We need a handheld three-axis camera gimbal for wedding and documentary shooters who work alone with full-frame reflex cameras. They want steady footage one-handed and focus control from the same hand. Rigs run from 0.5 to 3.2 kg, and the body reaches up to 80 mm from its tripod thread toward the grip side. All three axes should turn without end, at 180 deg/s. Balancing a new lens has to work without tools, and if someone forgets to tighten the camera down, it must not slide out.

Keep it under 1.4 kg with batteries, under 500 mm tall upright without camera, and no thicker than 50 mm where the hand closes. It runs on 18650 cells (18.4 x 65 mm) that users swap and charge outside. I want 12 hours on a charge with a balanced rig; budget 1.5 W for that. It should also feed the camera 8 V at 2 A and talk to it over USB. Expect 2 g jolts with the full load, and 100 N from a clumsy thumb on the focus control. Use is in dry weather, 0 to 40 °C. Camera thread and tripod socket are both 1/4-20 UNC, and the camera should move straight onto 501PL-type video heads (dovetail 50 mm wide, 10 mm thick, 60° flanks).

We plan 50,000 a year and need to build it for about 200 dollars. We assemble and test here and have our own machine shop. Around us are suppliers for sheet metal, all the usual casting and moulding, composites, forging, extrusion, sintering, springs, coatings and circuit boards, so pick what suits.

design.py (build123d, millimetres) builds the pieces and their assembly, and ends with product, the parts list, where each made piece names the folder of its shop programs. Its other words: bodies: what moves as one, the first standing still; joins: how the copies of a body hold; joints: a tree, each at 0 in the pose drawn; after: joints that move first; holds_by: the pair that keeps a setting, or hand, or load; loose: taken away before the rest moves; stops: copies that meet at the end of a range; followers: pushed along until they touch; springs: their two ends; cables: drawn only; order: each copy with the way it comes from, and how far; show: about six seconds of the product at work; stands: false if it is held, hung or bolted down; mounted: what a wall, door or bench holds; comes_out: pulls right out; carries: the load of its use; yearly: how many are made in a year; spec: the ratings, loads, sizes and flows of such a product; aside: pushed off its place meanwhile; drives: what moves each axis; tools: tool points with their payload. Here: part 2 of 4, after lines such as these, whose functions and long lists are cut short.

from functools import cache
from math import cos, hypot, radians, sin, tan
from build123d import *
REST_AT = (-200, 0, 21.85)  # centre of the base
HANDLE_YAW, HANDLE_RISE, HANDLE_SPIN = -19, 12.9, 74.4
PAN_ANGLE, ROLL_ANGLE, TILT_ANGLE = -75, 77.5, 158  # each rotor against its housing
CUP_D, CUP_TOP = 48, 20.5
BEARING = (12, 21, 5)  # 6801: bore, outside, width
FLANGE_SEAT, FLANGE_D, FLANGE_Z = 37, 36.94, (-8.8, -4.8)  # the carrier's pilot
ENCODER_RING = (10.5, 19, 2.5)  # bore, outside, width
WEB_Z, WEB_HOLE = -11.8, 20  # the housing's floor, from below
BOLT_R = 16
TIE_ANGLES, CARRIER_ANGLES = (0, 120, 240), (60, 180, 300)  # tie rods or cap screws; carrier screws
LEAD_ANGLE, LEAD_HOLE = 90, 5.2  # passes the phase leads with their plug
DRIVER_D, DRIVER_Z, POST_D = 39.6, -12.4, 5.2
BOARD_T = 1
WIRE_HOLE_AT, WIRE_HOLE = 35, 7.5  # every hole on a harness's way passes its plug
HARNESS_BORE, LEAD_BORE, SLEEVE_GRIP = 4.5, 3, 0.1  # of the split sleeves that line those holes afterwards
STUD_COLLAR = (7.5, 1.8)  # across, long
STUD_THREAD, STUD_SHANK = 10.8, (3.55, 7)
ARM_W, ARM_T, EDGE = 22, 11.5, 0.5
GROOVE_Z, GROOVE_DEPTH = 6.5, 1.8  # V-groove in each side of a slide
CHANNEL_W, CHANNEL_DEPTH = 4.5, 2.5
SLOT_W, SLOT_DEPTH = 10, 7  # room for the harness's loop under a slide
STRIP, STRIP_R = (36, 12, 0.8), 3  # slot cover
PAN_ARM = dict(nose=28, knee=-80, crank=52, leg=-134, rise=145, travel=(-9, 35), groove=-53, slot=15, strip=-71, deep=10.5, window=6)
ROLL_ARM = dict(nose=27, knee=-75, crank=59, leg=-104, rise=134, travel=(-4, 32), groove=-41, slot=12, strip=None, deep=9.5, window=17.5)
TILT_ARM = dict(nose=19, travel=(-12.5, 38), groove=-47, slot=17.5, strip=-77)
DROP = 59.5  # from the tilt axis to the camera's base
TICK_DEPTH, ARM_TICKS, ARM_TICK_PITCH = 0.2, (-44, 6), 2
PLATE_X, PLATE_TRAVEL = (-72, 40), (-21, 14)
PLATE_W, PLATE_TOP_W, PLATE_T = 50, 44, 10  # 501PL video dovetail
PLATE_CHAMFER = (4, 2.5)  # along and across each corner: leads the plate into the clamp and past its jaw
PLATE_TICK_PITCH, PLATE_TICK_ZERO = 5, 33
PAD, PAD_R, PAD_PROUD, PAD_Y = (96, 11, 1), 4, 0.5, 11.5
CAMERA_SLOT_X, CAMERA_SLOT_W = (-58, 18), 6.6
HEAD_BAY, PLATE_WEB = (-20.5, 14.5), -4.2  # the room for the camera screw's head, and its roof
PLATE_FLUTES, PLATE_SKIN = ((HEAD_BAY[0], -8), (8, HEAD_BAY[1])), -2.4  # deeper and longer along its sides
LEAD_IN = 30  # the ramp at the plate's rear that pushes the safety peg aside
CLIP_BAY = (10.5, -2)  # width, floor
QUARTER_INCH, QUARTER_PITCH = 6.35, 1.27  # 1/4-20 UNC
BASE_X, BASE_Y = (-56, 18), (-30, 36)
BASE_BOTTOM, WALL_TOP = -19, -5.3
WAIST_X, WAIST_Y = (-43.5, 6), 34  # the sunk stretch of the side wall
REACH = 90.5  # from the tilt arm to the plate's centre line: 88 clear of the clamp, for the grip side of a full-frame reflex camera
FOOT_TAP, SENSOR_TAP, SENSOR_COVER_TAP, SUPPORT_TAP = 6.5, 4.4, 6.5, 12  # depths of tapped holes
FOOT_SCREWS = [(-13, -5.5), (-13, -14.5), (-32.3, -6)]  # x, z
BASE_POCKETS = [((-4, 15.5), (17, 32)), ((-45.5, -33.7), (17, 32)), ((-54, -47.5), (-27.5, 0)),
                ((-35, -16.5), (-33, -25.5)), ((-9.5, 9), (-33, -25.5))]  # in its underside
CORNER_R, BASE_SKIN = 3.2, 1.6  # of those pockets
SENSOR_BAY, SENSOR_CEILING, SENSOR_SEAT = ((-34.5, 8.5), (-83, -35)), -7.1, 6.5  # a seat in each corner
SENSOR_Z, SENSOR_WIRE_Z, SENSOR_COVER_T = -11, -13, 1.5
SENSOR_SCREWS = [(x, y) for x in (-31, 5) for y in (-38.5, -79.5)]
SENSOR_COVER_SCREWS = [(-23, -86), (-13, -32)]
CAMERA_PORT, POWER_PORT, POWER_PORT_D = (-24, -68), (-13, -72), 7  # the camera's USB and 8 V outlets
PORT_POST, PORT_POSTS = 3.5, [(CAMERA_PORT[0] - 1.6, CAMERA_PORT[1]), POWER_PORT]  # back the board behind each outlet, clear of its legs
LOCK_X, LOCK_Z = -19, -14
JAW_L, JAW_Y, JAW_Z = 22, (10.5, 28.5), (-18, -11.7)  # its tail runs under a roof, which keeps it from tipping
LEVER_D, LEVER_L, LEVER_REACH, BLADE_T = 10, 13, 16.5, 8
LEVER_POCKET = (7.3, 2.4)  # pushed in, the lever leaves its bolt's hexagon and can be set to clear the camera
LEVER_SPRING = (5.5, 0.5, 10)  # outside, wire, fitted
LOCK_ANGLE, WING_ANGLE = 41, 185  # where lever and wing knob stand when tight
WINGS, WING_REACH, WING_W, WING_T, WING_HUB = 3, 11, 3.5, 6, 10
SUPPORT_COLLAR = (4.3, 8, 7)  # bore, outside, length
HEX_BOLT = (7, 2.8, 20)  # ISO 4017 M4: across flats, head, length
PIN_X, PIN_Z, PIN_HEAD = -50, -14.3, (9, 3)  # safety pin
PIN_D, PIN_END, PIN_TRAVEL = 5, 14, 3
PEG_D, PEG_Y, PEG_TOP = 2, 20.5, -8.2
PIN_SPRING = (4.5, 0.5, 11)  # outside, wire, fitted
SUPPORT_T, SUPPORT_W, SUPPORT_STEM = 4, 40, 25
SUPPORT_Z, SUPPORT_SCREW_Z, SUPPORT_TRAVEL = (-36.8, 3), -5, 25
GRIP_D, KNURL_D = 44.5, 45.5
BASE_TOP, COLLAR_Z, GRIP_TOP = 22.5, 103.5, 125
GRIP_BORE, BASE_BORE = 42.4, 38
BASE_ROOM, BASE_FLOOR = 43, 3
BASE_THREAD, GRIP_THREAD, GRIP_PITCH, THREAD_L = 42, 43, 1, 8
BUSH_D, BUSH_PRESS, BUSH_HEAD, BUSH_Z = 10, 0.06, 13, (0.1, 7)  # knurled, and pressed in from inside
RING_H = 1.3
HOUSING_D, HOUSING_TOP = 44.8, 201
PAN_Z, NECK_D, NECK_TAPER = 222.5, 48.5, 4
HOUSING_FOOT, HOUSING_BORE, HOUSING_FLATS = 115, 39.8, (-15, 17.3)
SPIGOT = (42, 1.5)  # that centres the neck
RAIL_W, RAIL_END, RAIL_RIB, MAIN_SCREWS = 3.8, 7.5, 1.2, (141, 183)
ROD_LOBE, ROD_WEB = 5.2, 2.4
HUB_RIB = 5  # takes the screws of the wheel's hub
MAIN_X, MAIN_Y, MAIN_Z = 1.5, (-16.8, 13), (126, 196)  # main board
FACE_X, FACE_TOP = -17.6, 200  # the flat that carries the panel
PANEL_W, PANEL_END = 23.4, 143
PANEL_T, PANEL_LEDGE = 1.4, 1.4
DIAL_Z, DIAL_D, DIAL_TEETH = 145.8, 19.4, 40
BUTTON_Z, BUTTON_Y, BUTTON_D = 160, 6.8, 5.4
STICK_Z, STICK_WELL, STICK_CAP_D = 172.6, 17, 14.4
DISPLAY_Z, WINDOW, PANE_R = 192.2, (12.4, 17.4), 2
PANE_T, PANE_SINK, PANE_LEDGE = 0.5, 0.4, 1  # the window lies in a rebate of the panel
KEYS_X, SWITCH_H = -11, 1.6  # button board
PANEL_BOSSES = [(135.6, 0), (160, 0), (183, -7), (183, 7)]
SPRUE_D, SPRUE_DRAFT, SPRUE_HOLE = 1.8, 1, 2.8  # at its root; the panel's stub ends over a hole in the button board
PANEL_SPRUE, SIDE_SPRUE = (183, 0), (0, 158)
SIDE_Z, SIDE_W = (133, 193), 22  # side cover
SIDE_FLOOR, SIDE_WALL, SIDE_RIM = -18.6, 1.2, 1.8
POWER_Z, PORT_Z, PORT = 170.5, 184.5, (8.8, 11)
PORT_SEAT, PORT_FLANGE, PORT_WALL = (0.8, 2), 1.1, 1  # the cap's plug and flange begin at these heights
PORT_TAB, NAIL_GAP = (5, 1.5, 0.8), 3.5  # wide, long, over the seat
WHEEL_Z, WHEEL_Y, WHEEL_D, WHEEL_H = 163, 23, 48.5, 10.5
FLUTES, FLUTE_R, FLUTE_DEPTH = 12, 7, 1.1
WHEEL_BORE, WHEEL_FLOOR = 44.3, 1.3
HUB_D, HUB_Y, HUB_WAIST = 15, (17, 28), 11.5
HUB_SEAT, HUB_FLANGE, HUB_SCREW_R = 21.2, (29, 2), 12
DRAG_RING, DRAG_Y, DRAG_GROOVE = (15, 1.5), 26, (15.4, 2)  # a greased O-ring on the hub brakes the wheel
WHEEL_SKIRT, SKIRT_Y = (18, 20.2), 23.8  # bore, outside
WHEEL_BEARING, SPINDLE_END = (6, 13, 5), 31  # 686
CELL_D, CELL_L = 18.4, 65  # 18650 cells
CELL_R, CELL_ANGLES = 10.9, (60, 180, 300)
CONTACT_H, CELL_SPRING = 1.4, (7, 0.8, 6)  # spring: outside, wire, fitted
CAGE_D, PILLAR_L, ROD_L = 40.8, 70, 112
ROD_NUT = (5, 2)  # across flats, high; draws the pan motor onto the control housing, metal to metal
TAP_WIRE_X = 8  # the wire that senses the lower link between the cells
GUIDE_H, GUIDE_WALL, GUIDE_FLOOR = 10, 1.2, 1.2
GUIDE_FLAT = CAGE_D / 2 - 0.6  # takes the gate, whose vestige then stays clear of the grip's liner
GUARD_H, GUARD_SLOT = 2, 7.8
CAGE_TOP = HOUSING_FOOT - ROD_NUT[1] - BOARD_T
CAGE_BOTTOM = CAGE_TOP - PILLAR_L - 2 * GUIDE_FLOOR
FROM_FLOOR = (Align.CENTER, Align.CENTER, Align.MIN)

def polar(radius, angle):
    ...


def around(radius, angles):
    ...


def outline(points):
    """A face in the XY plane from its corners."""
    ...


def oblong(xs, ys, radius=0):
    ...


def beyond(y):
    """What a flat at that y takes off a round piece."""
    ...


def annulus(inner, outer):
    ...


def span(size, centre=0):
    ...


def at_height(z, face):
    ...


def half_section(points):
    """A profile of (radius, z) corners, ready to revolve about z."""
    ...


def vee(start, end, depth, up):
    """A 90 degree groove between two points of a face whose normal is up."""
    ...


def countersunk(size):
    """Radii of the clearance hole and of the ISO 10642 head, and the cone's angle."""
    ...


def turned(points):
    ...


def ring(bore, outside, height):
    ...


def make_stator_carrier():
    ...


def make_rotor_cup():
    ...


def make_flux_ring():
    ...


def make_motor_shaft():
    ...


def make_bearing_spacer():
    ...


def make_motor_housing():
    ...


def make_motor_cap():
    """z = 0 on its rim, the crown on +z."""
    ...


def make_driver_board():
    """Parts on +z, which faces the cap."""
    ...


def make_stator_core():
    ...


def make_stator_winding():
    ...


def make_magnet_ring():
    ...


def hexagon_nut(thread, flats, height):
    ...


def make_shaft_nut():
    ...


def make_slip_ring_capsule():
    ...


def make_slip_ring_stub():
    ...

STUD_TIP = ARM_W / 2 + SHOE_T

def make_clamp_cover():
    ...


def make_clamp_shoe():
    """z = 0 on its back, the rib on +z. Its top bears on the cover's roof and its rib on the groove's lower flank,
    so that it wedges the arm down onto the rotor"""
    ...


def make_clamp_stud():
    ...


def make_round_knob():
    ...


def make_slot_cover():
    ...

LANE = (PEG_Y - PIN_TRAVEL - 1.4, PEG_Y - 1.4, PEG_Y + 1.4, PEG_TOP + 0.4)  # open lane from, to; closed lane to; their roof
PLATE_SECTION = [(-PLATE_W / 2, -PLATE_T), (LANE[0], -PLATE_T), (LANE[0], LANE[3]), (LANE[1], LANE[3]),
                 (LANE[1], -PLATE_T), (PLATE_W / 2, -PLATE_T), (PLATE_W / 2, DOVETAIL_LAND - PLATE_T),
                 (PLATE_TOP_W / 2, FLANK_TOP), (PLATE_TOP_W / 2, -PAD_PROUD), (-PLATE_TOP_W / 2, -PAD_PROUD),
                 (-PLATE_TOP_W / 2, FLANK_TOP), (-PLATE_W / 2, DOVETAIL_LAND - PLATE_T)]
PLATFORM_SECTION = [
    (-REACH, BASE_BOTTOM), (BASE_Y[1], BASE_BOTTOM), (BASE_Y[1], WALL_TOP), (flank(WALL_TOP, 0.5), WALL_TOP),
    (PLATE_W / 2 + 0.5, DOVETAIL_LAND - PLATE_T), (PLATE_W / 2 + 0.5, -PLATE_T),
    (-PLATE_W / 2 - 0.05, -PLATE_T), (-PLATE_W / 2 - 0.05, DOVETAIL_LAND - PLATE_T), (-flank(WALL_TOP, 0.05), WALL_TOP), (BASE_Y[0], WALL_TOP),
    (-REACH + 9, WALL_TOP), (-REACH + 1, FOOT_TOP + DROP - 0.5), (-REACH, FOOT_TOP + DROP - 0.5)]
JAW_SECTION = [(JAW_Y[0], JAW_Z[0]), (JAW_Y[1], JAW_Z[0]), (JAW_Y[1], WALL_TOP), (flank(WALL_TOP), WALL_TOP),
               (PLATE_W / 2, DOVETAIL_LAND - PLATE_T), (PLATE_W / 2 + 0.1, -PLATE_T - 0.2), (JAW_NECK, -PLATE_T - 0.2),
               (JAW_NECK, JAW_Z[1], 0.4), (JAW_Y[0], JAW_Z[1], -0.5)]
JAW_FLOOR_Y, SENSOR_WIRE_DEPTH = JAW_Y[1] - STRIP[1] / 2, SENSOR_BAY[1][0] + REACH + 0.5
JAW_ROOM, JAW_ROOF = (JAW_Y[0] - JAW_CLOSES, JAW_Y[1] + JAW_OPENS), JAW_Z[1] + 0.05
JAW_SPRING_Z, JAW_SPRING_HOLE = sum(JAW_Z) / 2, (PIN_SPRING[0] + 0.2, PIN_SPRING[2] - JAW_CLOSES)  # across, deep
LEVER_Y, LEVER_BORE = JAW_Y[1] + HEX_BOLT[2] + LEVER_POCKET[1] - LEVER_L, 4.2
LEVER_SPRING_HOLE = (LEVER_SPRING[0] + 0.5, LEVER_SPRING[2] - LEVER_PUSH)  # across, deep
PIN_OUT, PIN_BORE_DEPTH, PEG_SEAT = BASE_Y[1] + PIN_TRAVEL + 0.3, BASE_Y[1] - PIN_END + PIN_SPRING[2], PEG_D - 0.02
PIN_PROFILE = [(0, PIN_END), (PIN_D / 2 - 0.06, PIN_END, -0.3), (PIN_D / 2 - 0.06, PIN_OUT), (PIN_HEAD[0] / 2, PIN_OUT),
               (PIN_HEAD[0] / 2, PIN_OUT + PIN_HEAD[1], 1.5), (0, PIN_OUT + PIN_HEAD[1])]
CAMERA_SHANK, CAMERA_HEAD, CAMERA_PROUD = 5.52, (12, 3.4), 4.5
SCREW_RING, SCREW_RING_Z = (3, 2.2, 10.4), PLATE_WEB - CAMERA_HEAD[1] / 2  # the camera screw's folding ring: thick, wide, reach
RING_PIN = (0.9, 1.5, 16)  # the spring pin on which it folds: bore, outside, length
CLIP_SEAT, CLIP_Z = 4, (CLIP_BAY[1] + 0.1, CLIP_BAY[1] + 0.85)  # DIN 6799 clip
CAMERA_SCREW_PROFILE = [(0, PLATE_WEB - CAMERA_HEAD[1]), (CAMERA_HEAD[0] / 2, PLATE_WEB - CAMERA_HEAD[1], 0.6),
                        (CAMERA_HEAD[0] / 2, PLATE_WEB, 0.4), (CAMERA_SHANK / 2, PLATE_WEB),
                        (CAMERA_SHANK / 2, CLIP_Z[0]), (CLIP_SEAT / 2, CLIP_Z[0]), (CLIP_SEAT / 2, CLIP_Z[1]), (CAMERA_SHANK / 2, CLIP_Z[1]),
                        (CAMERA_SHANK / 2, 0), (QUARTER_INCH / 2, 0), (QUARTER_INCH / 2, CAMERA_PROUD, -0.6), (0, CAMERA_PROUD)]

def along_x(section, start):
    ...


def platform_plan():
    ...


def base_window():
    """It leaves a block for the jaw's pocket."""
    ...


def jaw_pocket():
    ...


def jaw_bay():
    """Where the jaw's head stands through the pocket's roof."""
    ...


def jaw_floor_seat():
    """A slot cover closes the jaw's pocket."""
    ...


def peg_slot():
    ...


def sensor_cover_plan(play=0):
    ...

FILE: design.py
@cache
def sensor_relief():
    """The sensor bay behind its board: it leaves a seat in each corner and a post behind each outlet."""
    (x0, x1), (y0, y1), seat = *SENSOR_BAY, SENSOR_SEAT
    half = [(x1 - seat, y0), (x1 - seat, y0 + seat), (x1, y0 + seat), (x1, y1 - seat), (x1 - seat, y1 - seat), (x1 - seat, y1)]
    with BuildSketch() as sketch:
        add(outline([(x, y, CORNER_R) for x, y in half + [(x0 + x1 - x, y) for x, y in half[::-1]]]))
        with Locations(*PORT_POSTS):
            Circle(PORT_POST / 2, mode=Mode.SUBTRACT)
    return sketch.sketch


def make_platform():
    with BuildPart() as part:
        extrude(along_x(PLATFORM_SECTION, BASE_X[0]), BASE_X[1] - BASE_X[0])
        extrude(platform_plan(), 30, both=True, mode=Mode.INTERSECT)
        extrude(at_height(-PLATE_T, base_window()), -PLATE_T, mode=Mode.SUBTRACT)
        for pocket in BASE_POCKETS:
            extrude(at_height(BASE_BOTTOM, oblong(*pocket, CORNER_R)), -PLATE_T - BASE_SKIN - BASE_BOTTOM, mode=Mode.SUBTRACT)
        extrude(at_height(PIN_Z, peg_slot()), -PIN_Z - PLATE_T, mode=Mode.SUBTRACT)
        for plan, z in ((jaw_floor_seat(), BASE_BOTTOM + STRIP[2] + 0.1), (jaw_pocket(), JAW_ROOF), (jaw_bay(), WALL_TOP),
                        (sensor_cover_plan(0.1), BASE_BOTTOM + SENSOR_COVER_T),
                        (oblong(*SENSOR_BAY, CORNER_R), SENSOR_Z), (sensor_relief(), SENSOR_CEILING)):
            extrude(at_height(BASE_BOTTOM, plan), z - BASE_BOTTOM, dir=(0, 0, 1), mode=Mode.SUBTRACT)
        with Locations(*[Plane((x, y, SENSOR_Z), z_dir=(0, 0, -1)) for x, y in SENSOR_SCREWS]):
            Hole(1, SENSOR_TAP)
        with Locations(*[Plane((x, y, BASE_BOTTOM + SENSOR_COVER_T), z_dir=(0, 0, -1)) for x, y in SENSOR_COVER_SCREWS]):
            Hole(1, SENSOR_COVER_TAP)
        for x, z in FOOT_SCREWS:  # the lowest runs through into the sensor bay
            with Locations(Plane((x, -REACH, z), z_dir=(0, -1, 0))):
                Hole(3 / 2, FOOT_TAP + (z < SENSOR_Z))
        with Locations(Plane((0, -REACH, SENSOR_WIRE_Z), z_dir=(0, -1, 0))):
            Hole(WIRE_HOLE / 2, SENSOR_WIRE_DEPTH)
            with Locations(Pos(0, 0, -SENSOR_WIRE_DEPTH) * Rot(180, 0, 0)):  # the drill's point
                Cone(WIRE_HOLE / 2, 0, 0.3 * WIRE_HOLE, align=FROM_FLOOR, mode=Mode.SUBTRACT)
        with Locations(Plane((LOCK_X, WAIST_Y, LOCK_Z), z_dir=(0, 1, 0))):
            Hole(4 / 2, WAIST_Y - JAW_Y[1])
        with Locations(Plane((PIN_X, BASE_Y[1], PIN_Z), z_dir=(0, 1, 0))):
            Hole(PIN_D / 2, PIN_BORE_DEPTH)
    return part.part


def make_jaw():
    with BuildPart() as part:
        extrude(along_x(JAW_SECTION, -JAW_L / 2), JAW_L)
        with Locations(Plane((0, JAW_Y[0], JAW_SPRING_Z), z_dir=(0, -1, 0))):
            Hole(JAW_SPRING_HOLE[0] / 2, JAW_SPRING_HOLE[1])
    return part.part


def plate_bays():
    """Plan, from and to of each pocket in the plate."""
    slot = lambda width, more: oblong((CAMERA_SLOT_X[0] - more, CAMERA_SLOT_X[1] + more), span(width), min(width / 2, 6.5))
    middle = sum(PLATE_X) / 2
    lane = (PIN_X - PLATE_TRAVEL[1] - PEG_D / 2, PIN_X - PLATE_TRAVEL[0] + PEG_D / 2)
    hollow = (PLATE_X[0] + 2.5, PLATE_X[1] - SUPPORT_TAP + 1)
    rear, slope = PLATE_X[0] - 4, tan(radians(LEAD_IN))
    ramp = [(rear, LANE[0]), (PLATE_X[0] + (LANE[2] - LANE[0]) / slope, LANE[0]), (rear, LANE[2] + (PLATE_X[0] - rear) * slope)]
    return {"head": (oblong(hollow, HEAD_BAY, CORNER_R), -PLATE_T, PLATE_WEB),
            **{name: (oblong((hollow[0], PLATE_X[1] - 2.5), ys, CORNER_R), -PLATE_T, PLATE_SKIN) for name, ys in zip(("right flute", "left flute"), PLATE_FLUTES)},
            "lead-in": (outline([(x, y, 1.05) for x, y in ramp]), -PLATE_T, LANE[3]),
            "lane": (oblong(lane, (LANE[0], LANE[2]), 1.05), -PLATE_T, LANE[3]),
            "slot": (slot(CAMERA_SLOT_W, CAMERA_SHANK / 2), PLATE_WEB, 0),
            "clip": (slot(CLIP_BAY[0], CLIP_BAY[0] / 2), CLIP_BAY[1], 0),
            **{name: (oblong(span(PAD[0] + 0.2, middle), span(PAD[1] + 0.2, y), PAD_R + 0.1), -PAD[2], 0)
               for name, y in (("left pad", PAD_Y), ("right pad", -PAD_Y))}}


def plate_ends():
    """The corners of the rear and of the front end, clockwise from above."""
    (run, cut), half = PLATE_CHAMFER, PLATE_W / 2
    return [[(x + way * run, -way * half), (x, way * (cut - half)), (x, way * (half - cut)), (x + way * run, way * half)]
            for x, way in zip(PLATE_X, (1, -1))]


def plate_ticks():
    return [(x, 3 if (x - PLATE_TICK_ZERO) % 10 == 0 else 1.6) for x in range(PLATE_TICK_ZERO, PLATE_X[0] + 4, -PLATE_TICK_PITCH)]


def make_camera_plate():
    with BuildPart() as part:
        extrude(along_x(PLATE_SECTION, PLATE_X[0]), PLATE_X[1] - PLATE_X[0])
        extrude(outline(sum(plate_ends(), [])), -PLATE_T, mode=Mode.INTERSECT)
        for plan, low, high in plate_bays().values():
            extrude(at_height(low, plan), high - low, mode=Mode.SUBTRACT)
        add([vee((x, PLATE_TOP_W / 2, 0), (x, PLATE_TOP_W / 2, -PAD_PROUD - length), TICK_DEPTH, (0, 1, 0)) for x, length in plate_ticks()],
            mode=Mode.SUBTRACT)
        with Locations(Plane((PLATE_X[1], 0, SUPPORT_SCREW_Z), z_dir=(1, 0, 0))):
            Hole(4 / 2, SUPPORT_TAP)
            Hole(3.3 / 2, SUPPORT_TAP + 3)
    return part.part


def make_plate_pad():
    with BuildPart() as part:
        extrude(oblong(span(PAD[0]), span(PAD[1]), PAD_R), PAD[2])
    return part.part


def make_camera_screw():
    with BuildPart() as part:
        revolve(half_section(CAMERA_SCREW_PROFILE), Axis.Z)
        with Locations(Plane((0, 0, SCREW_RING_Z), z_dir=(0, 1, 0))):
            Hole(RING_PIN[1] / 2 - 0.01)
    return part.part


def make_screw_ring():
    """It lies flat toward -x and folds about y. Its legs are open toward +x, and their ends are rounded to clear the plate."""
    (thick, wide, reach), leg = SCREW_RING, CAMERA_HEAD[0] / 2 + 0.2
    half = [(wide - reach, leg, leg - 0.2), (thick, leg), (thick, leg + wide), (-reach, leg + wide, leg + wide - 0.2)]
    with BuildPart() as part:
        extrude(outline(half + [(x, -y, *radius) for x, y, *radius in half[::-1]]), thick, both=True)
        extrude(oblong((-reach - thick, thick / 2), span(thick), thick / 2).moved(Plane.XZ.location), 2 * leg, both=True, mode=Mode.INTERSECT)
        with Locations(Plane((0, 0, 0), z_dir=(0, 1, 0))):
            Hole(RING_PIN[1] / 2 + 0.03)
    return part.part


def make_safety_pin():
    with BuildPart() as part:
        revolve(half_section(PIN_PROFILE), Axis.Z)
        with Locations(Plane((0, 0, PEG_Y), z_dir=(0, 1, 0))):
            Hole(PEG_SEAT / 2)
    return part.part


def lever_plan():
    with BuildSketch() as sketch:
        lean = 14.5  # of the blade's flanks
        Circle(LEVER_D / 2)
        root, tip = polar(LEVER_D / 2, 90 - lean), LEVER_REACH - 1.2
        add(outline([(0, 0), (root[0], -root[1]), (tip + 1.2, -1, 0.8), (tip + 1.2, 1, 0.8), root]))
    return sketch.sketch


def lever_pocket():
    with BuildSketch() as sketch:
        RegularPolygon(LEVER_POCKET[0] / 2, 6, major_radius=False)
        fillet(sketch.vertices(), 1.05)
    return sketch.sketch


def make_lock_lever():
    with BuildPart() as part:
        Cylinder(LEVER_D / 2, LEVER_L, align=FROM_FLOOR)
        extrude(at_height(LEVER_L, lever_plan()), BLADE_T, dir=(0, 0, -1))
        extrude(at_height(LEVER_L, lever_pocket()), LEVER_POCKET[1], dir=(0, 0, -1), mode=Mode.SUBTRACT)
        Hole(LEVER_BORE / 2)
        with Locations(Plane((0, 0, 0), z_dir=(0, 0, -1))):
            Hole(LEVER_SPRING_HOLE[0] / 2, LEVER_SPRING_HOLE[1])
    return part.part


def bolt_pocket():
    with BuildSketch() as sketch:
        RegularPolygon(HEX_BOLT[0] / 2 + 0.05, 6, major_radius=False)
    return sketch.sketch


def make_wing_knob():
    """z = 0 toward the collar; the bolt's hexagon drives it."""
    wing = [(WING_REACH, -WING_W / 2, 1.8), (WING_REACH, WING_W / 2, 1.8), (*polar(WING_HUB / 2, 180 / WINGS), 10)]
    plan = [(*tuple(Vector(x, y).rotate(Axis.Z, 360 * k / WINGS + 90))[:2], radius) for k in range(WINGS) for x, y, radius in wing]
    with BuildPart() as part:
        extrude(outline(plan), WING_T, taper=1)
        extrude(bolt_pocket(), HEX_BOLT[1] - 0.1, mode=Mode.SUBTRACT)
    return part.part


def support_corners():
    (foot, top), wide, stem = SUPPORT_Z, SUPPORT_W / 2, SUPPORT_STEM / 2
    half = [(stem, foot, 4), (stem, -20, 4.2), (wide, -16, 2), (wide, top, 2), (wide - 4.5, top, 2)]
    return half + [(0, top - 5, 18)] + [(-x, z, r) for x, z, r in half[::-1]]


def support_slot():
    return oblong(span(4.3), (SUPPORT_SCREW_Z - SUPPORT_TRAVEL - 2, SUPPORT_SCREW_Z + 2), 2.1)


def make_lens_support():
    with BuildPart() as part:
        extrude(outline(support_corners()), SUPPORT_T)
        extrude(support_slot(), SUPPORT_T, mode=Mode.SUBTRACT)
    return part.part


def make_sensor_cover():
    """z = 0 on its inner face."""
    with BuildPart() as part:
        extrude(sensor_cover_plan(), -SENSOR_COVER_T)
        extrude(oblong(span(PORT[0], CAMERA_PORT[0]), span(PORT[1], CAMERA_PORT[1]), 1.5), -SENSOR_COVER_T, mode=Mode.SUBTRACT)
        with Locations(POWER_PORT):
            Hole(POWER_PORT_D / 2)
        with Locations(*[Plane((x, y, -SENSOR_COVER_T), z_dir=(0, 0, -1)) for x, y in SENSOR_COVER_SCREWS]):
            CounterSinkHole(*countersunk(2))
    return part.part


def make_sensor_board():
    """Turned over about x in the platform, so that its parts face down."""
    (x0, x1), (y0, y1) = SENSOR_BAY
    with BuildPart() as part:
        extrude(oblong((x0 + 0.4, x1 - 0.4), (0.4 - y1, -y0 - 0.4), 3), BOARD_T)
        with Locations(*[(x, -y) for x, y in SENSOR_SCREWS]):
            Hole(1.1)
    return part.part


# ================================================================ handle
RELIEF, RELIEF_DEPTH, BASE_CEILING = 2, 0.7, BASE_TOP - 2  # the threads' run-out grooves; the end of the room in the base
BASE_PROFILE = [(BUSH_D / 2, 0), (KNURL_D / 2, 0, -1.5), (KNURL_D / 2, BASE_TOP, -0.4), (BASE_THREAD / 2 - RELIEF_DEPTH, BASE_TOP),
                (BASE_THREAD / 2 - RELIEF_DEPTH, BASE_TOP + RELIEF), (BASE_THREAD / 2, BASE_TOP + RELIEF),
                (BASE_THREAD / 2, BASE_TOP + THREAD_L - 1, -0.6), (BASE_BORE / 2, BASE_TOP + THREAD_L - 1, -0.3),
                (BASE_BORE / 2, BASE_CEILING), (BASE_ROOM / 2, BASE_CEILING), (BASE_ROOM / 2, BASE_FLOOR), (BUSH_D / 2, BASE_FLOOR)]
BUSH_PROFILE = [(QUARTER_INCH / 2, BUSH_Z[0], -0.3), ((BUSH_D + BUSH_PRESS) / 2, BUSH_Z[0], -0.3), ((BUSH_D + BUSH_PRESS) / 2, BASE_FLOOR),
                (BUSH_HEAD / 2, BASE_FLOOR), (BUSH_HEAD / 2, BUSH_Z[1]), (QUARTER_INCH / 2, BUSH_Z[1])]  # 1/4-20 UNC tripod socket
GRIP_ROOM, COLLAR_STEP = (BASE_TOP + THREAD_L, GRIP_TOP - THREAD_L - 3), (KNURL_D - GRIP_D) / 2  # the bore between the threads
GRIP_PROFILE = [(BASE_THREAD / 2, BASE_TOP, -0.1), (GRIP_D / 2, BASE_TOP, -0.2), (GRIP_D / 2, COLLAR_Z - COLLAR_STEP),
                (KNURL_D / 2, COLLAR_Z), (KNURL_D / 2, GRIP_TOP, -0.3), (GRIP_THREAD / 2, GRIP_TOP, -0.1),
                (GRIP_THREAD / 2, GRIP_ROOM[1]), (GRIP_BORE / 2, GRIP_ROOM[1]), (GRIP_BORE / 2, GRIP_ROOM[0]), (BASE_THREAD / 2, GRIP_ROOM[0])]
RING_PROFILE = [(GRIP_THREAD / 2 + 0.05, 0), (KNURL_D / 2 - 0.1, 0), (KNURL_D / 2 - 0.1, RING_H, -0.2), (GRIP_THREAD / 2 + 0.05, RING_H)]
SHOULDER_Z = GRIP_TOP + RING_H
HOUSING_PROFILE = [(0, HOUSING_FOOT), (GRIP_THREAD / 2, HOUSING_FOOT, -0.6), (GRIP_THREAD / 2, GRIP_TOP - RELIEF),
                   (GRIP_THREAD / 2 - RELIEF_DEPTH, GRIP_TOP - RELIEF), (GRIP_THREAD / 2 - RELIEF_DEPTH, GRIP_TOP), (GRIP_THREAD / 2, GRIP_TOP),
                   (GRIP_THREAD / 2, SHOULDER_Z), (HOUSING_D / 2, SHOULDER_Z), (HOUSING_D / 2, HOUSING_TOP),
                   (SPIGOT[0] / 2, HOUSING_TOP), (SPIGOT[0] / 2, HOUSING_TOP + SPIGOT[1], -0.3), (0, HOUSING_TOP + SPIGOT[1])]
FACE_RISE, FACE_R, RAMP_ANGLE = HOUSING_D / 2 + FACE_X, 14, 30  # the ramp round the panel's lower end
RAMP_Z = PANEL_END - PANEL_W / 2 - 0.5 + FACE_R
PANEL_PLANE = Plane((FACE_X, 0, 0), (0, 0, 1), (-1, 0, 0))  # x up the handle, z outward
KEYS_PLANE = Plane((KEYS_X + BOARD_T, 0, 0), (0, 0, 1), (-1, 0, 0))
MAIN_PLANE = Plane((MAIN_X + BOARD_T, 0, 0), (0, 0, 1), (-1, 0, 0))
SIDE_PLANE = Plane((0, SIDE_FLOOR, 0), (1, 0, 0), (0, -1, 0))  # y up the handle, z outward
WHEEL_PLANE = Plane((0, 0, WHEEL_Z), (0, 0, 1), (0, 1, 0))
KEYS_GAP = KEYS_X - FACE_X - PANEL_T
SIDE_ROOF = HOUSING_D / 2 + SIDE_FLOOR - SIDE_WALL / 2  # the middle of the side cover's wall, over its rim
PANEL_CUT, SIDE_CUT, SIDE_LEDGE, HUB_CUT = 4.5, 3, 3, 5  # the openings in the control housing
HUB_SPOT, MAIN_TAP = HUB_FLANGE[0] + 0.4, 4.5


def make_base_cap():
    return turned(BASE_PROFILE)


def make_tripod_bush():
    return turned(BUSH_PROFILE)


def make_grip_tube():
    return turned(GRIP_PROFILE)


def make_trim_ring():
    return turned(RING_PROFILE)


@cache
def housing_cavity():
    """The voids of the control housing's extrusion: its room, with three lobes for the tie rods and a rail for the main board"""
    with BuildSketch() as sketch:
        Circle(HOUSING_BORE / 2)
        add(oblong((HOUSING_FLATS[0], HOUSING_D), (-HOUSING_FLATS[1], HOUSING_D)), mode=Mode.INTERSECT)
        add(oblong(span(HUB_RIB), (HOUSING_FLATS[1], HOUSING_D), 0.5), mode=Mode.SUBTRACT)
        with Locations(*[Rot(0, 0, angle) * Pos(BOLT_R + 3, 0) for angle in TIE_ANGLES]):
            Rectangle(6, ROD_WEB, mode=Mode.SUBTRACT)
        with Locations(*around(BOLT_R, TIE_ANGLES)):
            Circle(ROD_LOBE / 2, mode=Mode.SUBTRACT)
        add([oblong((MAIN_X + BOARD_T, RAIL_END), span(RAIL_W), 0.5), oblong((RAIL_END - 1, BOLT_R), span(RAIL_RIB))], mode=Mode.SUBTRACT)
        with Locations(*around(BOLT_R, TIE_ANGLES)):
            Circle(1.5)
    return sketch.sketch


def panel_plan(inset):
    half = PANEL_W / 2 - inset
    return outline([(PANEL_END - half, -half, half), (FACE_TOP - 0.3 - inset, -half, 1.6),
                    (FACE_TOP - 0.3 - inset, half, 1.6), (PANEL_END - half, half, half)])


def side_plan(inset):
    return oblong(span(SIDE_W - 2 * inset), (SIDE_Z[0] + inset, SIDE_Z[1] - inset), max(4 - inset, 2.6))


def make_control_housing():
    with BuildPart() as part:
        revolve(half_section(HOUSING_PROFILE), Axis.Z)
        extrude(at_height(HOUSING_FOOT - 1, housing_cavity()), HOUSING_TOP, dir=(0, 0, 1), mode=Mode.SUBTRACT)
        ramp = [(0, 0), (FACE_R, 0), (FACE_R + (FACE_RISE + 1) * tan(radians(RAMP_ANGLE)), FACE_RISE + 1), (0, FACE_RISE + 1)]
        revolve(half_section(ramp).moved(PANEL_PLANE.location * Pos(RAMP_Z, 0)), Axis((0, 0, RAMP_Z), (1, 0, 0)), mode=Mode.SUBTRACT)
        extrude(oblong((RAMP_Z, FACE_TOP), span(HOUSING_D)).moved(PANEL_PLANE.location), FACE_RISE + 1, mode=Mode.SUBTRACT)
        extrude(panel_plan(-0.1).moved(PANEL_PLANE.offset(-PANEL_T).location), FACE_RISE + 3, mode=Mode.SUBTRACT)
        extrude(panel_plan(PANEL_LEDGE).moved(PANEL_PLANE.location), -PANEL_CUT, mode=Mode.SUBTRACT)
        extrude(side_plan(-0.1).moved(SIDE_PLANE.location), 6, mode=Mode.SUBTRACT)
        extrude(side_plan(SIDE_LEDGE).moved(SIDE_PLANE.location), -SIDE_CUT, mode=Mode.SUBTRACT)
        with Locations(WHEEL_PLANE.offset(HUB_SEAT)):
            Cylinder(HUB_SPOT / 2, 3, align=FROM_FLOOR, mode=Mode.SUBTRACT)
            Hole(HUB_D / 2, HUB_CUT)
            with Locations(*around(HUB_SCREW_R, (0, 180))):
                Hole(1, HUB_CUT)
        with Locations(*[MAIN_PLANE.location * Pos(z, 0) for z in MAIN_SCREWS]):
            Hole(1, MAIN_TAP)
    return part.part


def make_main_board():
    with BuildPart() as part:
        extrude(oblong(MAIN_Z, MAIN_Y, 2), BOARD_T)
        with Locations(*[(z, 0) for z in MAIN_SCREWS]):
            Hole(1.1)
    return part.part


def make_button_board():
    with BuildPart() as part:
        extrude(panel_plan(PANEL_LEDGE + 0.3), BOARD_T)
        with Locations(*PANEL_BOSSES):
            Hole(1.2)
        with Locations(PANEL_SPRUE):
            Hole(SPRUE_HOLE / 2)
    return part.part


def sprue(length):
    """Its root at z = 0, its tip toward -z."""
    return turned([(0, 0), (SPRUE_D / 2, 0), (SPRUE_D / 2 - length * tan(radians(SPRUE_DRAFT)), -length), (0, -length)])


def window_plan(play=0):
    return oblong(span(WINDOW[0] + play, DISPLAY_Z), span(WINDOW[1] + play), PANE_R + play / 2)


def make_panel():
    """z = 0 on its face."""
    with BuildPart() as part:
        extrude(panel_plan(0), -PANEL_T)
        with BuildSketch(Plane.XY.offset(-PANEL_T)):
            with Locations(*PANEL_BOSSES):
                Circle(2.3)
        extrude(amount=-KEYS_GAP, taper=1)
        with Locations((*PANEL_SPRUE, -PANEL_T)):
            add(sprue(KEYS_GAP))
        with Locations(*[(z, y, -PANEL_T - KEYS_GAP) for z, y in PANEL_BOSSES]):
            Cone(0.9, 0.8, KEYS_GAP + 0.2, align=FROM_FLOOR, mode=Mode.SUBTRACT)
        with BuildSketch():
            add(window_plan(-2 * PANE_LEDGE))
            for diameter, places in ((DIAL_NECK + 1, [(DIAL_Z, 0)]), (STICK_WELL, [(STICK_Z, 0)]),
                                     (BUTTON_D + 0.4, [(BUTTON_Z, -BUTTON_Y), (BUTTON_Z, BUTTON_Y)])):
                with Locations(*places):
                    Circle(diameter / 2)
        extrude(amount=-PANEL_T, mode=Mode.SUBTRACT)
        extrude(window_plan(0.1), -PANE_SINK, mode=Mode.SUBTRACT)
    return part.part


def make_display_window():
    with BuildPart() as part:
        extrude(window_plan(), PANE_T)
    return part.part


# The controls stand on the button board's face, z = 0.
ENCODER_BODY, STICK_BODY, KEY_TRAVEL = (15, 15), (15, 17), 0.2
KEY_CLEAR, DIAL_NECK = 0.4, 13  # over a key's flange and under the dial: no switch is pressed by the mouldings' scatter
ENCODER_D, ENCODER_H, STICK_D, STICK_SEAT, STICK_PIVOT, STICK_TOP = 10, 5, 3, 2.9, 2.2, 9.4
DIAL_SEAT, DIAL_FOOT = ENCODER_D - 0.1, 2.9
DIAL_BUTTON_FLAT = 4.3  # on its flange; takes the gate, whose vestige then stays clear of the dial
DIAL_Z0, DIAL_Z1 = KEYS_GAP + PANEL_T + KEY_CLEAR, KEYS_GAP + PANEL_T + 2
DIAL_BUTTON_FLANGE, BUTTON_FLANGE, STICK_CAP_Z = DIAL_Z0 - KEY_CLEAR - 1, KEYS_GAP - KEY_CLEAR - 1, 8.6  # their undersides
DIAL_PROFILE = [(DIAL_SEAT / 2, DIAL_FOOT, -0.3), (DIAL_NECK / 2 - 0.05, DIAL_FOOT), (DIAL_NECK / 2, DIAL_Z0, 0.4), (DIAL_D / 2, DIAL_Z0),
                (DIAL_D / 2, DIAL_Z0 + 0.9), (7, DIAL_Z1), (4.4, DIAL_Z1 - 0.4), (4.4, DIAL_Z0), (DIAL_SEAT / 2, DIAL_Z0, 0.3)]
DIAL_BUTTON_PROFILE = [(0, SWITCH_H), (1.1, SWITCH_H), (1.2, DIAL_BUTTON_FLANGE), (4.7, DIAL_BUTTON_FLANGE),
                       (4.7, DIAL_Z0 - KEY_CLEAR), (4.2, DIAL_Z0 - KEY_CLEAR), (4.15, DIAL_Z1, 0.8), (0, DIAL_Z1 + 0.3)]
BUTTON_PROFILE = [(0, SWITCH_H), (1, SWITCH_H), (1.1, BUTTON_FLANGE), (3.3, BUTTON_FLANGE), (3.3, KEYS_GAP - KEY_CLEAR),
                  (BUTTON_D / 2, KEYS_GAP - KEY_CLEAR), (BUTTON_D / 2 - 0.05, KEYS_GAP + PANEL_T + 1, 0.7), (0, KEYS_GAP + PANEL_T + 1.2)]
STICK_CAP_PROFILE = [(STICK_SEAT / 2, 6.4), (2.7, 6.4), (2.8, STICK_CAP_Z, 0.8), (STICK_CAP_D / 2, STICK_CAP_Z), (STICK_CAP_D / 2 - 0.05, 11.2, 0.6),
                     (5.8, 11.2), (5.3, 10.6, 0.5), (0, 11), (0, STICK_TOP), (STICK_SEAT / 2, STICK_TOP, 0.4)]


def make_dial():
    with BuildPart() as part:
        revolve(half_section(DIAL_PROFILE), Axis.Z)
        with PolarLocations(0, DIAL_TEETH):
            add(vee((7.3, 0, DIAL_Z1 + 0.05), (DIAL_D / 2 + 0.3, 0, DIAL_Z0 + 0.8), 0.3,
                    (0, 0, 1)) & Solid.make_box(20, 1, 20, Plane((0, -0.5, 0))), mode=Mode.SUBTRACT)
    return part.part


def make_dial_button():
    with BuildPart() as part:
        revolve(half_section(DIAL_BUTTON_PROFILE), Axis.Z)
        extrude(beyond(DIAL_BUTTON_FLAT), DIAL_Z0, mode=Mode.SUBTRACT)
    return part.part


def make_button():
    return turned(BUTTON_PROFILE)


def make_joystick_cap():
    return turned(STICK_CAP_PROFILE)


def make_encoder_body():
    with BuildPart() as part:
        extrude(oblong(*map(span, ENCODER_BODY), 3), 2.6)
        Hole(ENCODER_D / 2 + 0.05)
    return part.part


def make_joystick_body():
    with BuildPart() as part:
        extrude(oblong(*map(span, STICK_BODY), 2), 4.4)
        with Locations((0, 0, STICK_PIVOT)):
            Sphere(2.05, mode=Mode.SUBTRACT)
            Cone(1.6, 2.3, 2.2, align=FROM_FLOOR, mode=Mode.SUBTRACT)
    return part.part


def make_joystick_stick():
    with BuildPart() as part:
        with Locations((0, 0, STICK_PIVOT)):
            Sphere(2)
            Cylinder(STICK_D / 2, STICK_TOP - STICK_PIVOT, align=FROM_FLOOR)
        chamfer(part.edges().group_by(Axis.Z)[-1], 0.4)
    return part.part


def plunger(play=0, travel=0):
    """A switch's plunger; with play and travel, the room that it moves in."""
    return turned([(0, 0.6 - travel), (1 + play, 0.6 - travel), (1 + play, 0.9), (0.75 + play, 0.9), (0.75 + play, SWITCH_H), (0, SWITCH_H)])


def make_tact_switch():
    with BuildPart() as part:
        Box(3, 2.5, SWITCH_H - 0.4, align=FROM_FLOOR)
        add(plunger(0.03, KEY_TRAVEL), mode=Mode.SUBTRACT)
    return part.part


def make_side_switch():
    """It lies on its -y side."""
    with BuildPart() as part:
        extrude(at_height(SWITCH_H - 0.4, oblong(span(4.5), (-MAIN_X, 3.3 - MAIN_X))), -3)
        add(plunger(0.03, KEY_TRAVEL), mode=Mode.SUBTRACT)
    return part.part


def port_plan(margin=0, below=0):
    """The port's opening, grown by a margin, and further toward the power button."""
    return oblong(span(PORT[0] + 2 * margin), (PORT_Z - PORT[1] / 2 - margin - below, PORT_Z + PORT[1] / 2 + margin), 1.5 + margin)


def handle_skin(depth):
    """All beyond that depth below the control housing's surface, in the side cover's coordinates."""
    return Solid.make_cylinder(HOUSING_D / 2 - depth, PAN_Z, Plane((0, 0, SIDE_FLOOR), z_dir=(0, 1, 0)))


def side_cover_room():
    with BuildPart() as part:
        extrude(side_plan(SIDE_RIM), 5, taper=1)
        add(handle_skin(SIDE_WALL), mode=Mode.INTERSECT)
        fillet(part.faces().sort_by(Axis.Z)[-1].edges(), 0.4)
        extrude(at_height(PORT_SEAT[0], port_plan(PORT_FLANGE + PORT_WALL, NAIL_GAP - 1.2)), 5, mode=Mode.SUBTRACT)
    return part.part


def make_side_cover():
    """z = 0 on its rim."""
    with BuildPart() as part:
        extrude(side_plan(0), 5, taper=1)
        add(handle_skin(0), mode=Mode.INTERSECT)
        add(side_cover_room(), mode=Mode.SUBTRACT)
        with Locations((*SIDE_SPRUE, SIDE_ROOF)):
            add(sprue(SIDE_ROOF))
        extrude(port_plan(), 5, mode=Mode.SUBTRACT)
        extrude(at_height(PORT_SEAT[1], port_plan(PORT_FLANGE + 0.1, NAIL_GAP - 1.2)), 3, mode=Mode.SUBTRACT)
        with Locations((0, POWER_Z)):
            Hole(BUTTON_D / 2 + 0.2)
    return part.part


def port_tab():
    return oblong(span(PORT_TAB[0]), span(2 * PORT_TAB[1], PORT_Z - PORT[1] / 2 - PORT_FLANGE), 1)


def make_port_cap():
    """Its plug grips the opening, its flange lies on the seat, and a fingernail goes under its tab."""
    with BuildPart() as part:
        extrude(at_height(PORT_SEAT[0], port_plan(0.1)), PORT_SEAT[1] - PORT_SEAT[0])
        extrude(at_height(PORT_SEAT[1], port_plan(PORT_FLANGE)), 3)
        extrude(at_height(PORT_SEAT[1] + PORT_TAB[2], port_tab()), 2)
        add(handle_skin(0.1), mode=Mode.INTERSECT)
    return part.part


# The wheel's pieces lie along their own z, which is the handle's y.
HUB_BORE = WHEEL_BEARING[1] - 0.01  # M7
HUB_BOSS, DRAG_ENDS = WHEEL_SKIRT[0] - 1, span(DRAG_GROOVE[1], DRAG_Y)

HUB_PROFILE = [(HUB_BORE / 2, HUB_Y[0], -0.2), (HUB_D / 2 - 0.02, HUB_Y[0], -0.3), (HUB_D / 2 - 0.02, HUB_SEAT),
               (HUB_FLANGE[0] / 2, HUB_SEAT), (HUB_FLANGE[0] / 2, HUB_SEAT + HUB_FLANGE[1], -0.3),
               (HUB_BOSS / 2, HUB_SEAT + HUB_FLANGE[1]), (HUB_BOSS / 2, DRAG_ENDS[0]), (DRAG_GROOVE[0] / 2, DRAG_ENDS[0]),
               (DRAG_GROOVE[0] / 2, DRAG_ENDS[1]), (HUB_BOSS / 2, DRAG_ENDS[1]), (HUB_BOSS / 2, HUB_Y[1], -0.3),
               (HUB_BORE / 2, HUB_Y[1], -0.2), (HUB_BORE / 2, HUB_Y[1] - WHEEL_BEARING[2]),
               (HUB_WAIST / 2, HUB_Y[1] - WHEEL_BEARING[2]), (HUB_WAIST / 2, HUB_Y[0] + WHEEL_BEARING[2]),
               (HUB_BORE / 2, HUB_Y[0] + WHEEL_BEARING[2])]
SPINDLE_HEAD, SPINDLE_TAP = (8, 1.2), 7.5
SPINDLE_PROFILE = [(0, HUB_Y[0] - SPINDLE_HEAD[1]), (SPINDLE_HEAD[0] / 2, HUB_Y[0] - SPINDLE_HEAD[1]),
                   (SPINDLE_HEAD[0] / 2, HUB_Y[0]), (WHEEL_BEARING[0] / 2, HUB_Y[0]),
                   (WHEEL_BEARING[0] / 2, SPINDLE_END, -0.3), (3 / 2, SPINDLE_END),
                   (3 / 2, SPINDLE_END - SPINDLE_TAP), (0, SPINDLE_END - SPINDLE_TAP)]
WHEEL_TOP = WHEEL_Y + WHEEL_H
# The wheel seats on the spindle's end; its boss stays clear of the bearing, so that the screw doesn't load the balls.
BOSS_Y, WHEEL_SEAT = HUB_Y[1] + 0.4, WHEEL_BEARING[0] - 0.04
FLUTE_AT = WHEEL_D / 2 - FLUTE_DEPTH + FLUTE_R
WHEEL_HOLE, WHEEL_SINK = countersunk(3)[:2]
WHEEL_PROFILE = [(WHEEL_BORE / 2, WHEEL_Y), (WHEEL_D / 2, WHEEL_Y, -0.5), (WHEEL_D / 2, WHEEL_TOP, 2),
                 (WHEEL_HOLE, WHEEL_TOP, WHEEL_HOLE - WHEEL_SINK), (WHEEL_HOLE, SPINDLE_END), (WHEEL_SEAT / 2, SPINDLE_END),
                 (WHEEL_SEAT / 2, BOSS_Y), (WHEEL_SKIRT[0] / 2, BOSS_Y), (WHEEL_SKIRT[0] / 2, SKIRT_Y, -0.6), (WHEEL_SKIRT[1] / 2, SKIRT_Y),
                 (WHEEL_SKIRT[1] / 2, WHEEL_TOP - WHEEL_FLOOR), (WHEEL_BORE / 2, WHEEL_TOP - WHEEL_FLOOR)]


def make_wheel_hub():
    with BuildPart() as part:
        revolve(half_section(HUB_PROFILE), Axis.Z)
        with Locations(*[(x, y, HUB_SEAT + HUB_FLANGE[1]) for x, y in around(HUB_SCREW_R, (0, 180))]):
            CounterSinkHole(*countersunk(2))
    return part.part


def make_wheel_spindle():
    return turned(SPINDLE_PROFILE)


def make_focus_wheel():
    with BuildPart() as part:
        revolve(half_section(WHEEL_PROFILE), Axis.Z)
        with PolarLocations(FLUTE_AT, FLUTES):
            Hole(FLUTE_R)
    return part.part


def cell_slots(width):
    """One for each cell, open to the outside."""
    with BuildSketch() as sketch:
        with Locations(*[Rot(0, 0, angle) * Pos(CELL_R + 10, 0) for angle in CELL_ANGLES]):
            SlotCenterToCenter(20, width)
    return sketch.sketch


def guide_lobe(inset=0):
    """One of the three lobes between the cells; inset, the hollow in it."""
    with BuildSketch() as sketch:
        add(annulus(2 * (CELL_R + inset), CAGE_D - 0.2 - 2 * inset))
        add(cell_slots(CELL_D + 0.3 + 2 * inset), mode=Mode.SUBTRACT)
        add(beyond(GUIDE_FLAT - 0.1 - inset), mode=Mode.SUBTRACT)
        fillet(sketch.vertices(), 1.2 - inset / 2)
    return sketch.faces().sort_by(Axis.Y)[-1]


def make_cell_guide():
    """z = 0 against its contact board"""
    with BuildPart() as lobe:
        extrude(at_height(GUARD_H, guide_lobe()), GUIDE_H - GUARD_H, taper=0.8)
    with BuildPart() as hollow:
        extrude(at_height(GUIDE_H, -guide_lobe(GUIDE_WALL)), GUIDE_H - GUIDE_FLOOR, taper=0.8)
        fillet(hollow.edges().group_by(Axis.Z)[0], 0.3)
    with BuildPart() as part:
        Cylinder(CAGE_D / 2, GUARD_H, align=FROM_FLOOR)
        extrude(cell_slots(GUARD_SLOT), GUARD_H, mode=Mode.SUBTRACT)
        extrude(beyond(GUIDE_FLAT), GUARD_H, mode=Mode.SUBTRACT)
        with PolarLocations(0, len(CELL_ANGLES)):
            add(lobe.part)
            add(hollow.part, mode=Mode.SUBTRACT)
        with Locations(*around(BOLT_R, TIE_ANGLES)):
            Hole(1.4)
        with Locations((0, 0), (TAP_WIRE_X, 0)):  # for the return wire and the tap wire
            Hole(1.5)
    return part.part


def contact_board():
    """The cells stand on its +z side."""
    with BuildPart() as part:
        Cylinder(CAGE_D / 2, BOARD_T, align=FROM_FLOOR)
        with Locations(*around(BOLT_R, TIE_ANGLES)):
            Hole(1.35)
    return part.part


def make_upper_contact_board():
    return contact_board()


def make_lower_contact_board():
    return contact_board()


def coil_spring(outside, wire, fitted):
    return ring(outside - 2 * wire, outside, fitted)


def make_lever_spring():
    return coil_spring(*LEVER_SPRING)


def make_pin_spring():
    return coil_spring(*PIN_SPRING)


# ================================================================ standard parts
HEADS = {("ISO10642", 2): (4.48, 1.24, 1.3), ("ISO10642", 2.5): (5.6, 1.55, 1.5), ("ISO10642", 3): (6.72, 1.86, 2),
         ("ISO7045", 2): (4, 1.6, 0), ("ISO7045", 2.5): (5, 2.1, 0), ("TAPPING", 2.2): (4.2, 1.83, 0)}  # across, high, key


def screw(standard, size, length):
    across, high, key = HEADS[standard, size]
    sunk = standard == "ISO10642"
    head = [(size / 2, -high), (across / 2, 0), (0, 0)] if sunk else [(size / 2, 0), (across / 2, 0), (across / 2, high * (0.2 if key else 0.45)),
                                                                      (across * 0.3, high), (0, high)]
    with BuildPart() as part:
        revolve(half_section([(0, -length), (size / 2, -length, -size / 8), *head]), Axis.Z)
        with BuildSketch(Plane.XY.offset(0 if sunk else high)):
            if key:
                RegularPolygon(key / 2, 6, major_radius=False)
            else:
                Rectangle(across / 2, size / 4)
                Rectangle(size / 4, across / 2)
        extrude(amount=-0.65 * high, mode=Mode.SUBTRACT)
    return part.part


def make_hex_bolt():
    flats, head, length = HEX_BOLT
    with BuildPart() as part:
        add(hexagon_nut(1, flats, head))
        revolve(half_section([(0, -length), (2, -length, -0.5), (2, head), (0, head)]), Axis.Z)
    return part.part


def bearing_rings(bore, outside, width, shoulder):
    return ring(bore, shoulder, width), turned([(shoulder / 2 + 0.1, 0), (outside / 2, 0, -0.3),
                                                (outside / 2, width, -0.3), (shoulder / 2 + 0.1, width)])


def disc(diameter, height):
    return turned([(0, 0), (diameter / 2, 0, -0.2), (diameter / 2, height, -0.2), (0, height)])


def make_cell():
    return turned([(0, 0), (CELL_D / 2, 0, -0.4), (CELL_D / 2, CELL_L - 1.2, -0.4), (3.3, CELL_L - 1.2), (3.3, CELL_L), (0, CELL_L)])


def make_pillar():
    with BuildPart() as part:
        with BuildSketch():
            RegularPolygon(4.5 / 2, 6, major_radius=False)
        extrude(amount=PILLAR_L)
        with Locations(Plane.XY.offset(PILLAR_L), Plane(z_dir=(0, 0, -1), origin=(0, 0, 0))):
            Hole(2.5 / 2, 10)
    return part.part


def make_tie_rod():
    return turned([(0, -ROD_L), (1.25, -ROD_L), (1.25, 0), (0, 0)])


def make_wire_grommet():
    bore, outside = HARNESS_BORE / 2, (WIRE_HOLE + SLEEVE_GRIP) / 2
    return turned([(bore, -0.5, 0.2), (outside + 1, -0.5), (outside + 1, 0), (outside, 0), (outside, 5.2, -0.3), (bore, 5.2, 0.4)])


def make_e_clip():
    with BuildPart() as part:
        add(ring(CLIP_SEAT, 9, 0.7))
        extrude(outline([(0, -1.7), (5, -2.6), (5, 2.6), (0, 1.7)]), 1, mode=Mode.SUBTRACT)
    return part.part


# Ways of each plug, and where its leads leave: y, z
PANEL_WAYS, PANEL_LEADS = 10, (-4.4, 1.5)
FLAT_PITCH, HARNESS_WAYS, FLAT_LEADS = 1.2, 5, (-2.6, 0.9)


def make_panel_plug():
    """A side-entry JST SH socket with its plug; the leads leave toward -y."""
    with BuildPart() as part:
        extrude(oblong(span(PANEL_WAYS + 2), (-2.6, 1.7)), 2.9)
        extrude(at_height(0.4, oblong(span(PANEL_WAYS + 1), (PANEL_LEADS[0], 0))), 2.2)
    return part.part


def flat_socket(ways):
    """A Molex Pico-EZmate socket with its plug, which is 1.2 thick and is pressed in from above; the leads leave toward -y."""
    with BuildPart() as part:
        extrude(oblong(span(FLAT_PITCH * ways + 1.8), (-2.5, 2)), 1.4)
        extrude(at_height(0.35, oblong(span(FLAT_PITCH * (ways + 1)), (FLAT_LEADS[0], 1.5))), 1.2)
    return part.part


def make_drag_ring():
    """As it lies stretched in its groove."""
    with BuildPart() as part:
        Torus((DRAG_GROOVE[0] + DRAG_RING[1]) / 2, DRAG_RING[1] / 2)
    return part.part


def usb_socket(upright):
    """Micro-USB B; lying, its mouth is at y = 0 and faces -y."""
    shell = [(-3.7, 2.6), (-3.7, 1, 0.3), (-2.8, 0), (2.8, 0), (3.7, 1, 0.3), (3.7, 2.6)]
    place = (Pos(0, 1.3, 6) * Rot(0, 180, 180) if upright else Plane((0, 0, 0), (-1, 0, 0), (0, 1, 0)).location)
    with BuildPart() as part:
        extrude(outline(shell).moved(place), 6 if upright else 5.4)
        extrude(oblong(span(6.4), (0.75, 2.3), 0.3).moved(place), 3.5, mode=Mode.SUBTRACT)
    return part.part


def make_power_socket():
    """An upright socket for a 2.35 x 0.7 barrel plug, IEC 60130-10."""
    return turned([(0, 0), (2.8, 0), (2.8, 6.5, -0.3), (1.3, 6.5, -0.3), (1.3, 1), (0.33, 1), (0.33, 5.5), (0, 5.5)])


def make_display():
    with BuildPart() as part:
        extrude(oblong(span(WINDOW[0] - 0.4, DISPLAY_Z), span(WINDOW[1] + 1.2)), 1.4)
    return part.part


# ================================================================ where the links stand
def next_motor(arm):
    return Plane((arm["leg"], 0, arm["rise"]), (0, 0, 1), (1, 0, 0)).location


HANDLE = Pos(*REST_AT) * Rot(0, 0, HANDLE_YAW) * Rot(0, 90 - HANDLE_RISE, 0) * Rot(0, 0, HANDLE_SPIN)
PAN_CLOCK = TIE_ANGLES[2]  # turns the pan driver's inlet away from the panel
PAN_CASE = HANDLE * Pos(0, 0, PAN_Z) * Rot(0, 0, PAN_CLOCK)
PAN_ROTOR = PAN_CASE * Rot(0, 0, PAN_ANGLE - PAN_CLOCK)
PAN_SLIDE = PAN_ROTOR * Pos(0, 0, CUP_TOP)
ROLL_CASE = PAN_SLIDE * next_motor(PAN_ARM)
ROLL_ROTOR = ROLL_CASE * Rot(0, 0, ROLL_ANGLE)
ROLL_SLIDE = ROLL_ROTOR * Pos(0, 0, CUP_TOP)
TILT_CASE = ROLL_SLIDE * next_motor(ROLL_ARM)
TILT_ROTOR = TILT_CASE * Rot(0, 0, TILT_ANGLE)
TILT_SLIDE = TILT_ROTOR * Pos(0, 0, CUP_TOP)
PLATFORM = TILT_SLIDE * Plane((-DROP, 0, ARM_T + REACH), (0, 1, 0), (1, 0, 0)).location
CASES, ROTORS, SLIDES = (PAN_CASE, ROLL_CASE, TILT_CASE), (PAN_ROTOR, ROLL_ROTOR, TILT_ROTOR), (PAN_SLIDE, ROLL_SLIDE, TILT_SLIDE)
ARMS = (PAN_ARM, ROLL_ARM, TILT_ARM)

FLIP = Rot(180, 0, 0)
TO_Y = Plane((0, 0, 0), (1, 0, 0), (0, 1, 0)).location  # turns z onto y
DRIVERS = [case * Pos(0, 0, DRIVER_Z) * FLIP for case in CASES]
STUDS = [slide * Pos(0, STUD_TIP, GROOVE_Z) * TO_Y for slide in SLIDES]
KNOBS = [stud * Pos(0, 0, STUD_THREAD + STUD_COLLAR[1]) for stud in STUDS]
PANEL, MAIN, KEYS, SIDE, WHEEL = (HANDLE * plane.location for plane in (PANEL_PLANE, MAIN_PLANE, KEYS_PLANE, SIDE_PLANE, WHEEL_PLANE))
CONTROLS = KEYS * Pos(0, 0, BOARD_T)
KEY_PLACES = {"mode key": CONTROLS * Pos(BUTTON_Z, -BUTTON_Y),
              "record key": CONTROLS * Pos(BUTTON_Z, BUTTON_Y),
              "dial key": CONTROLS * Pos(DIAL_Z, 0),
              "power key": MAIN * Pos(POWER_Z, MAIN_Y[0] + SWITCH_H, BOARD_T + MAIN_X) * Rot(90, 0, 0)}
*PANEL_KEYS, POWER_KEY = KEY_PLACES.values()
SENSOR = PLATFORM * Pos(0, 0, SENSOR_Z) * FLIP
UPPER_CONTACTS = HANDLE * Pos(0, 0, CAGE_TOP + BOARD_T) * FLIP
LOWER_CONTACTS = HANDLE * Pos(0, 0, CAGE_BOTTOM - BOARD_T)
LOCK = PLATFORM * Pos(LOCK_X, LEVER_Y, LOCK_Z) * TO_Y * Rot(0, 0, LOCK_ANGLE)
JAW_PUSH = PLATFORM * Pos(LOCK_X, JAW_ROOM[0], JAW_SPRING_Z) * TO_Y
SUPPORT = PLATFORM * Plane.YZ.offset(PLATE_X[1]).location
SUPPORT_LOCK = SUPPORT * Pos(0, SUPPORT_SCREW_Z, SUPPORT_T + SUPPORT_COLLAR[2]) * Rot(0, 0, WING_ANGLE)
PIN = PLATFORM * Pos(PIN_X, 0, PIN_Z) * TO_Y

# Sockets on the boards: x, y, and the turn that aims their leads
DRIVER_SOCKETS = {"in": (-13.5, 0, 270), "out": (*polar(12.8, 40), 310), "phases": (0, -8.6, 0)}
MAIN_SOCKETS = {"cells": (143, -7.4, 90), "pan": (192, 7.4, 270), "keys": (130.5, 0, 90)}  # behind the panel's opening
KEYS_SOCKET, SENSOR_SOCKET, CELLS_SOCKET = (172, 0, 90), (0, 73, 180), (-8, -1, 0)
CELL_UP = (True, False, True)  # which way each cell's plus points


def on_board(board, x, y, turn=0, below=False):
    return board * Pos(x, y, 0 if below else BOARD_T) * (FLIP if below else Pos()) * Rot(0, 0, turn)


def cell_end(angle, top):
    """Where a cell's contact or spring stands on its board, z toward the cell."""
    return HANDLE * Pos(*polar(CELL_R, angle), CAGE_TOP if top else CAGE_BOTTOM) * (FLIP if top else Pos())


if __name__ == "__main__":
    carrier, cup, flux_ring, shaft, nut = make_stator_carrier(), make_rotor_cup(), make_flux_ring(), make_motor_shaft(), make_shaft_nut()
    core, winding, magnets, encoder_ring = make_stator_core(), make_stator_winding(), make_magnet_ring(), ring(*ENCODER_RING)
    capsule, stub, driver, spacer = make_slip_ring_capsule(), make_slip_ring_stub(), make_driver_board(), make_bearing_spacer()
    housing, cap, slot_cover = make_motor_housing(), make_motor_cap(), make_slot_cover()
    clamp, shoe, stud, knob = make_clamp_cover(), make_clamp_shoe(), make_clamp_stud(), make_round_knob()
    guide, cell, pillar, rod, rod_nut = make_cell_guide(), make_cell(), make_pillar(), make_tie_rod(), hexagon_nut(2.5, *ROD_NUT)
    cell_spring, contact, pin_spring = coil_spring(*CELL_SPRING), disc(CELL_SPRING[0], CONTACT_H), make_pin_spring()
    button, tact, tact_plunger, pad = make_button(), make_tact_switch(), plunger(), make_plate_pad()
    harness_plug, phase_plug, panel_plug = flat_socket(HARNESS_WAYS), flat_socket(3), make_panel_plug()
    grommet, hex_bolt = make_wire_grommet(), make_hex_bolt()
    lead_sleeve = ring(LEAD_BORE, LEAD_HOLE + SLEEVE_GRIP, FLANGE_Z[0] - WEB_Z)
    channel_sleeve, harness_sleeve = (ring(HARNESS_BORE, WIRE_HOLE + SLEEVE_GRIP, top - SLOT_DEPTH)
                                      for top in (ARM_T - CHANNEL_DEPTH, ARM_T + REACH + SENSOR_BAY[1][0]))
    inner, outer = bearing_rings(*BEARING, 14.9)
    small_inner, small_outer = bearing_rings(*WHEEL_BEARING, 8.2)
    clamp_screw, foot_screw, small_screw = screw("ISO10642", 3, 18), screw("ISO10642", 3, 16), screw("ISO10642", 2, 6)
    carrier_screw, cap_screw = screw("ISO10642", 2.5, 6), screw("ISO10642", 2.5, 12)
    board_screw, lug_screw = screw("ISO7045", 2, 4), screw("ISO7045", 2.5, 6)
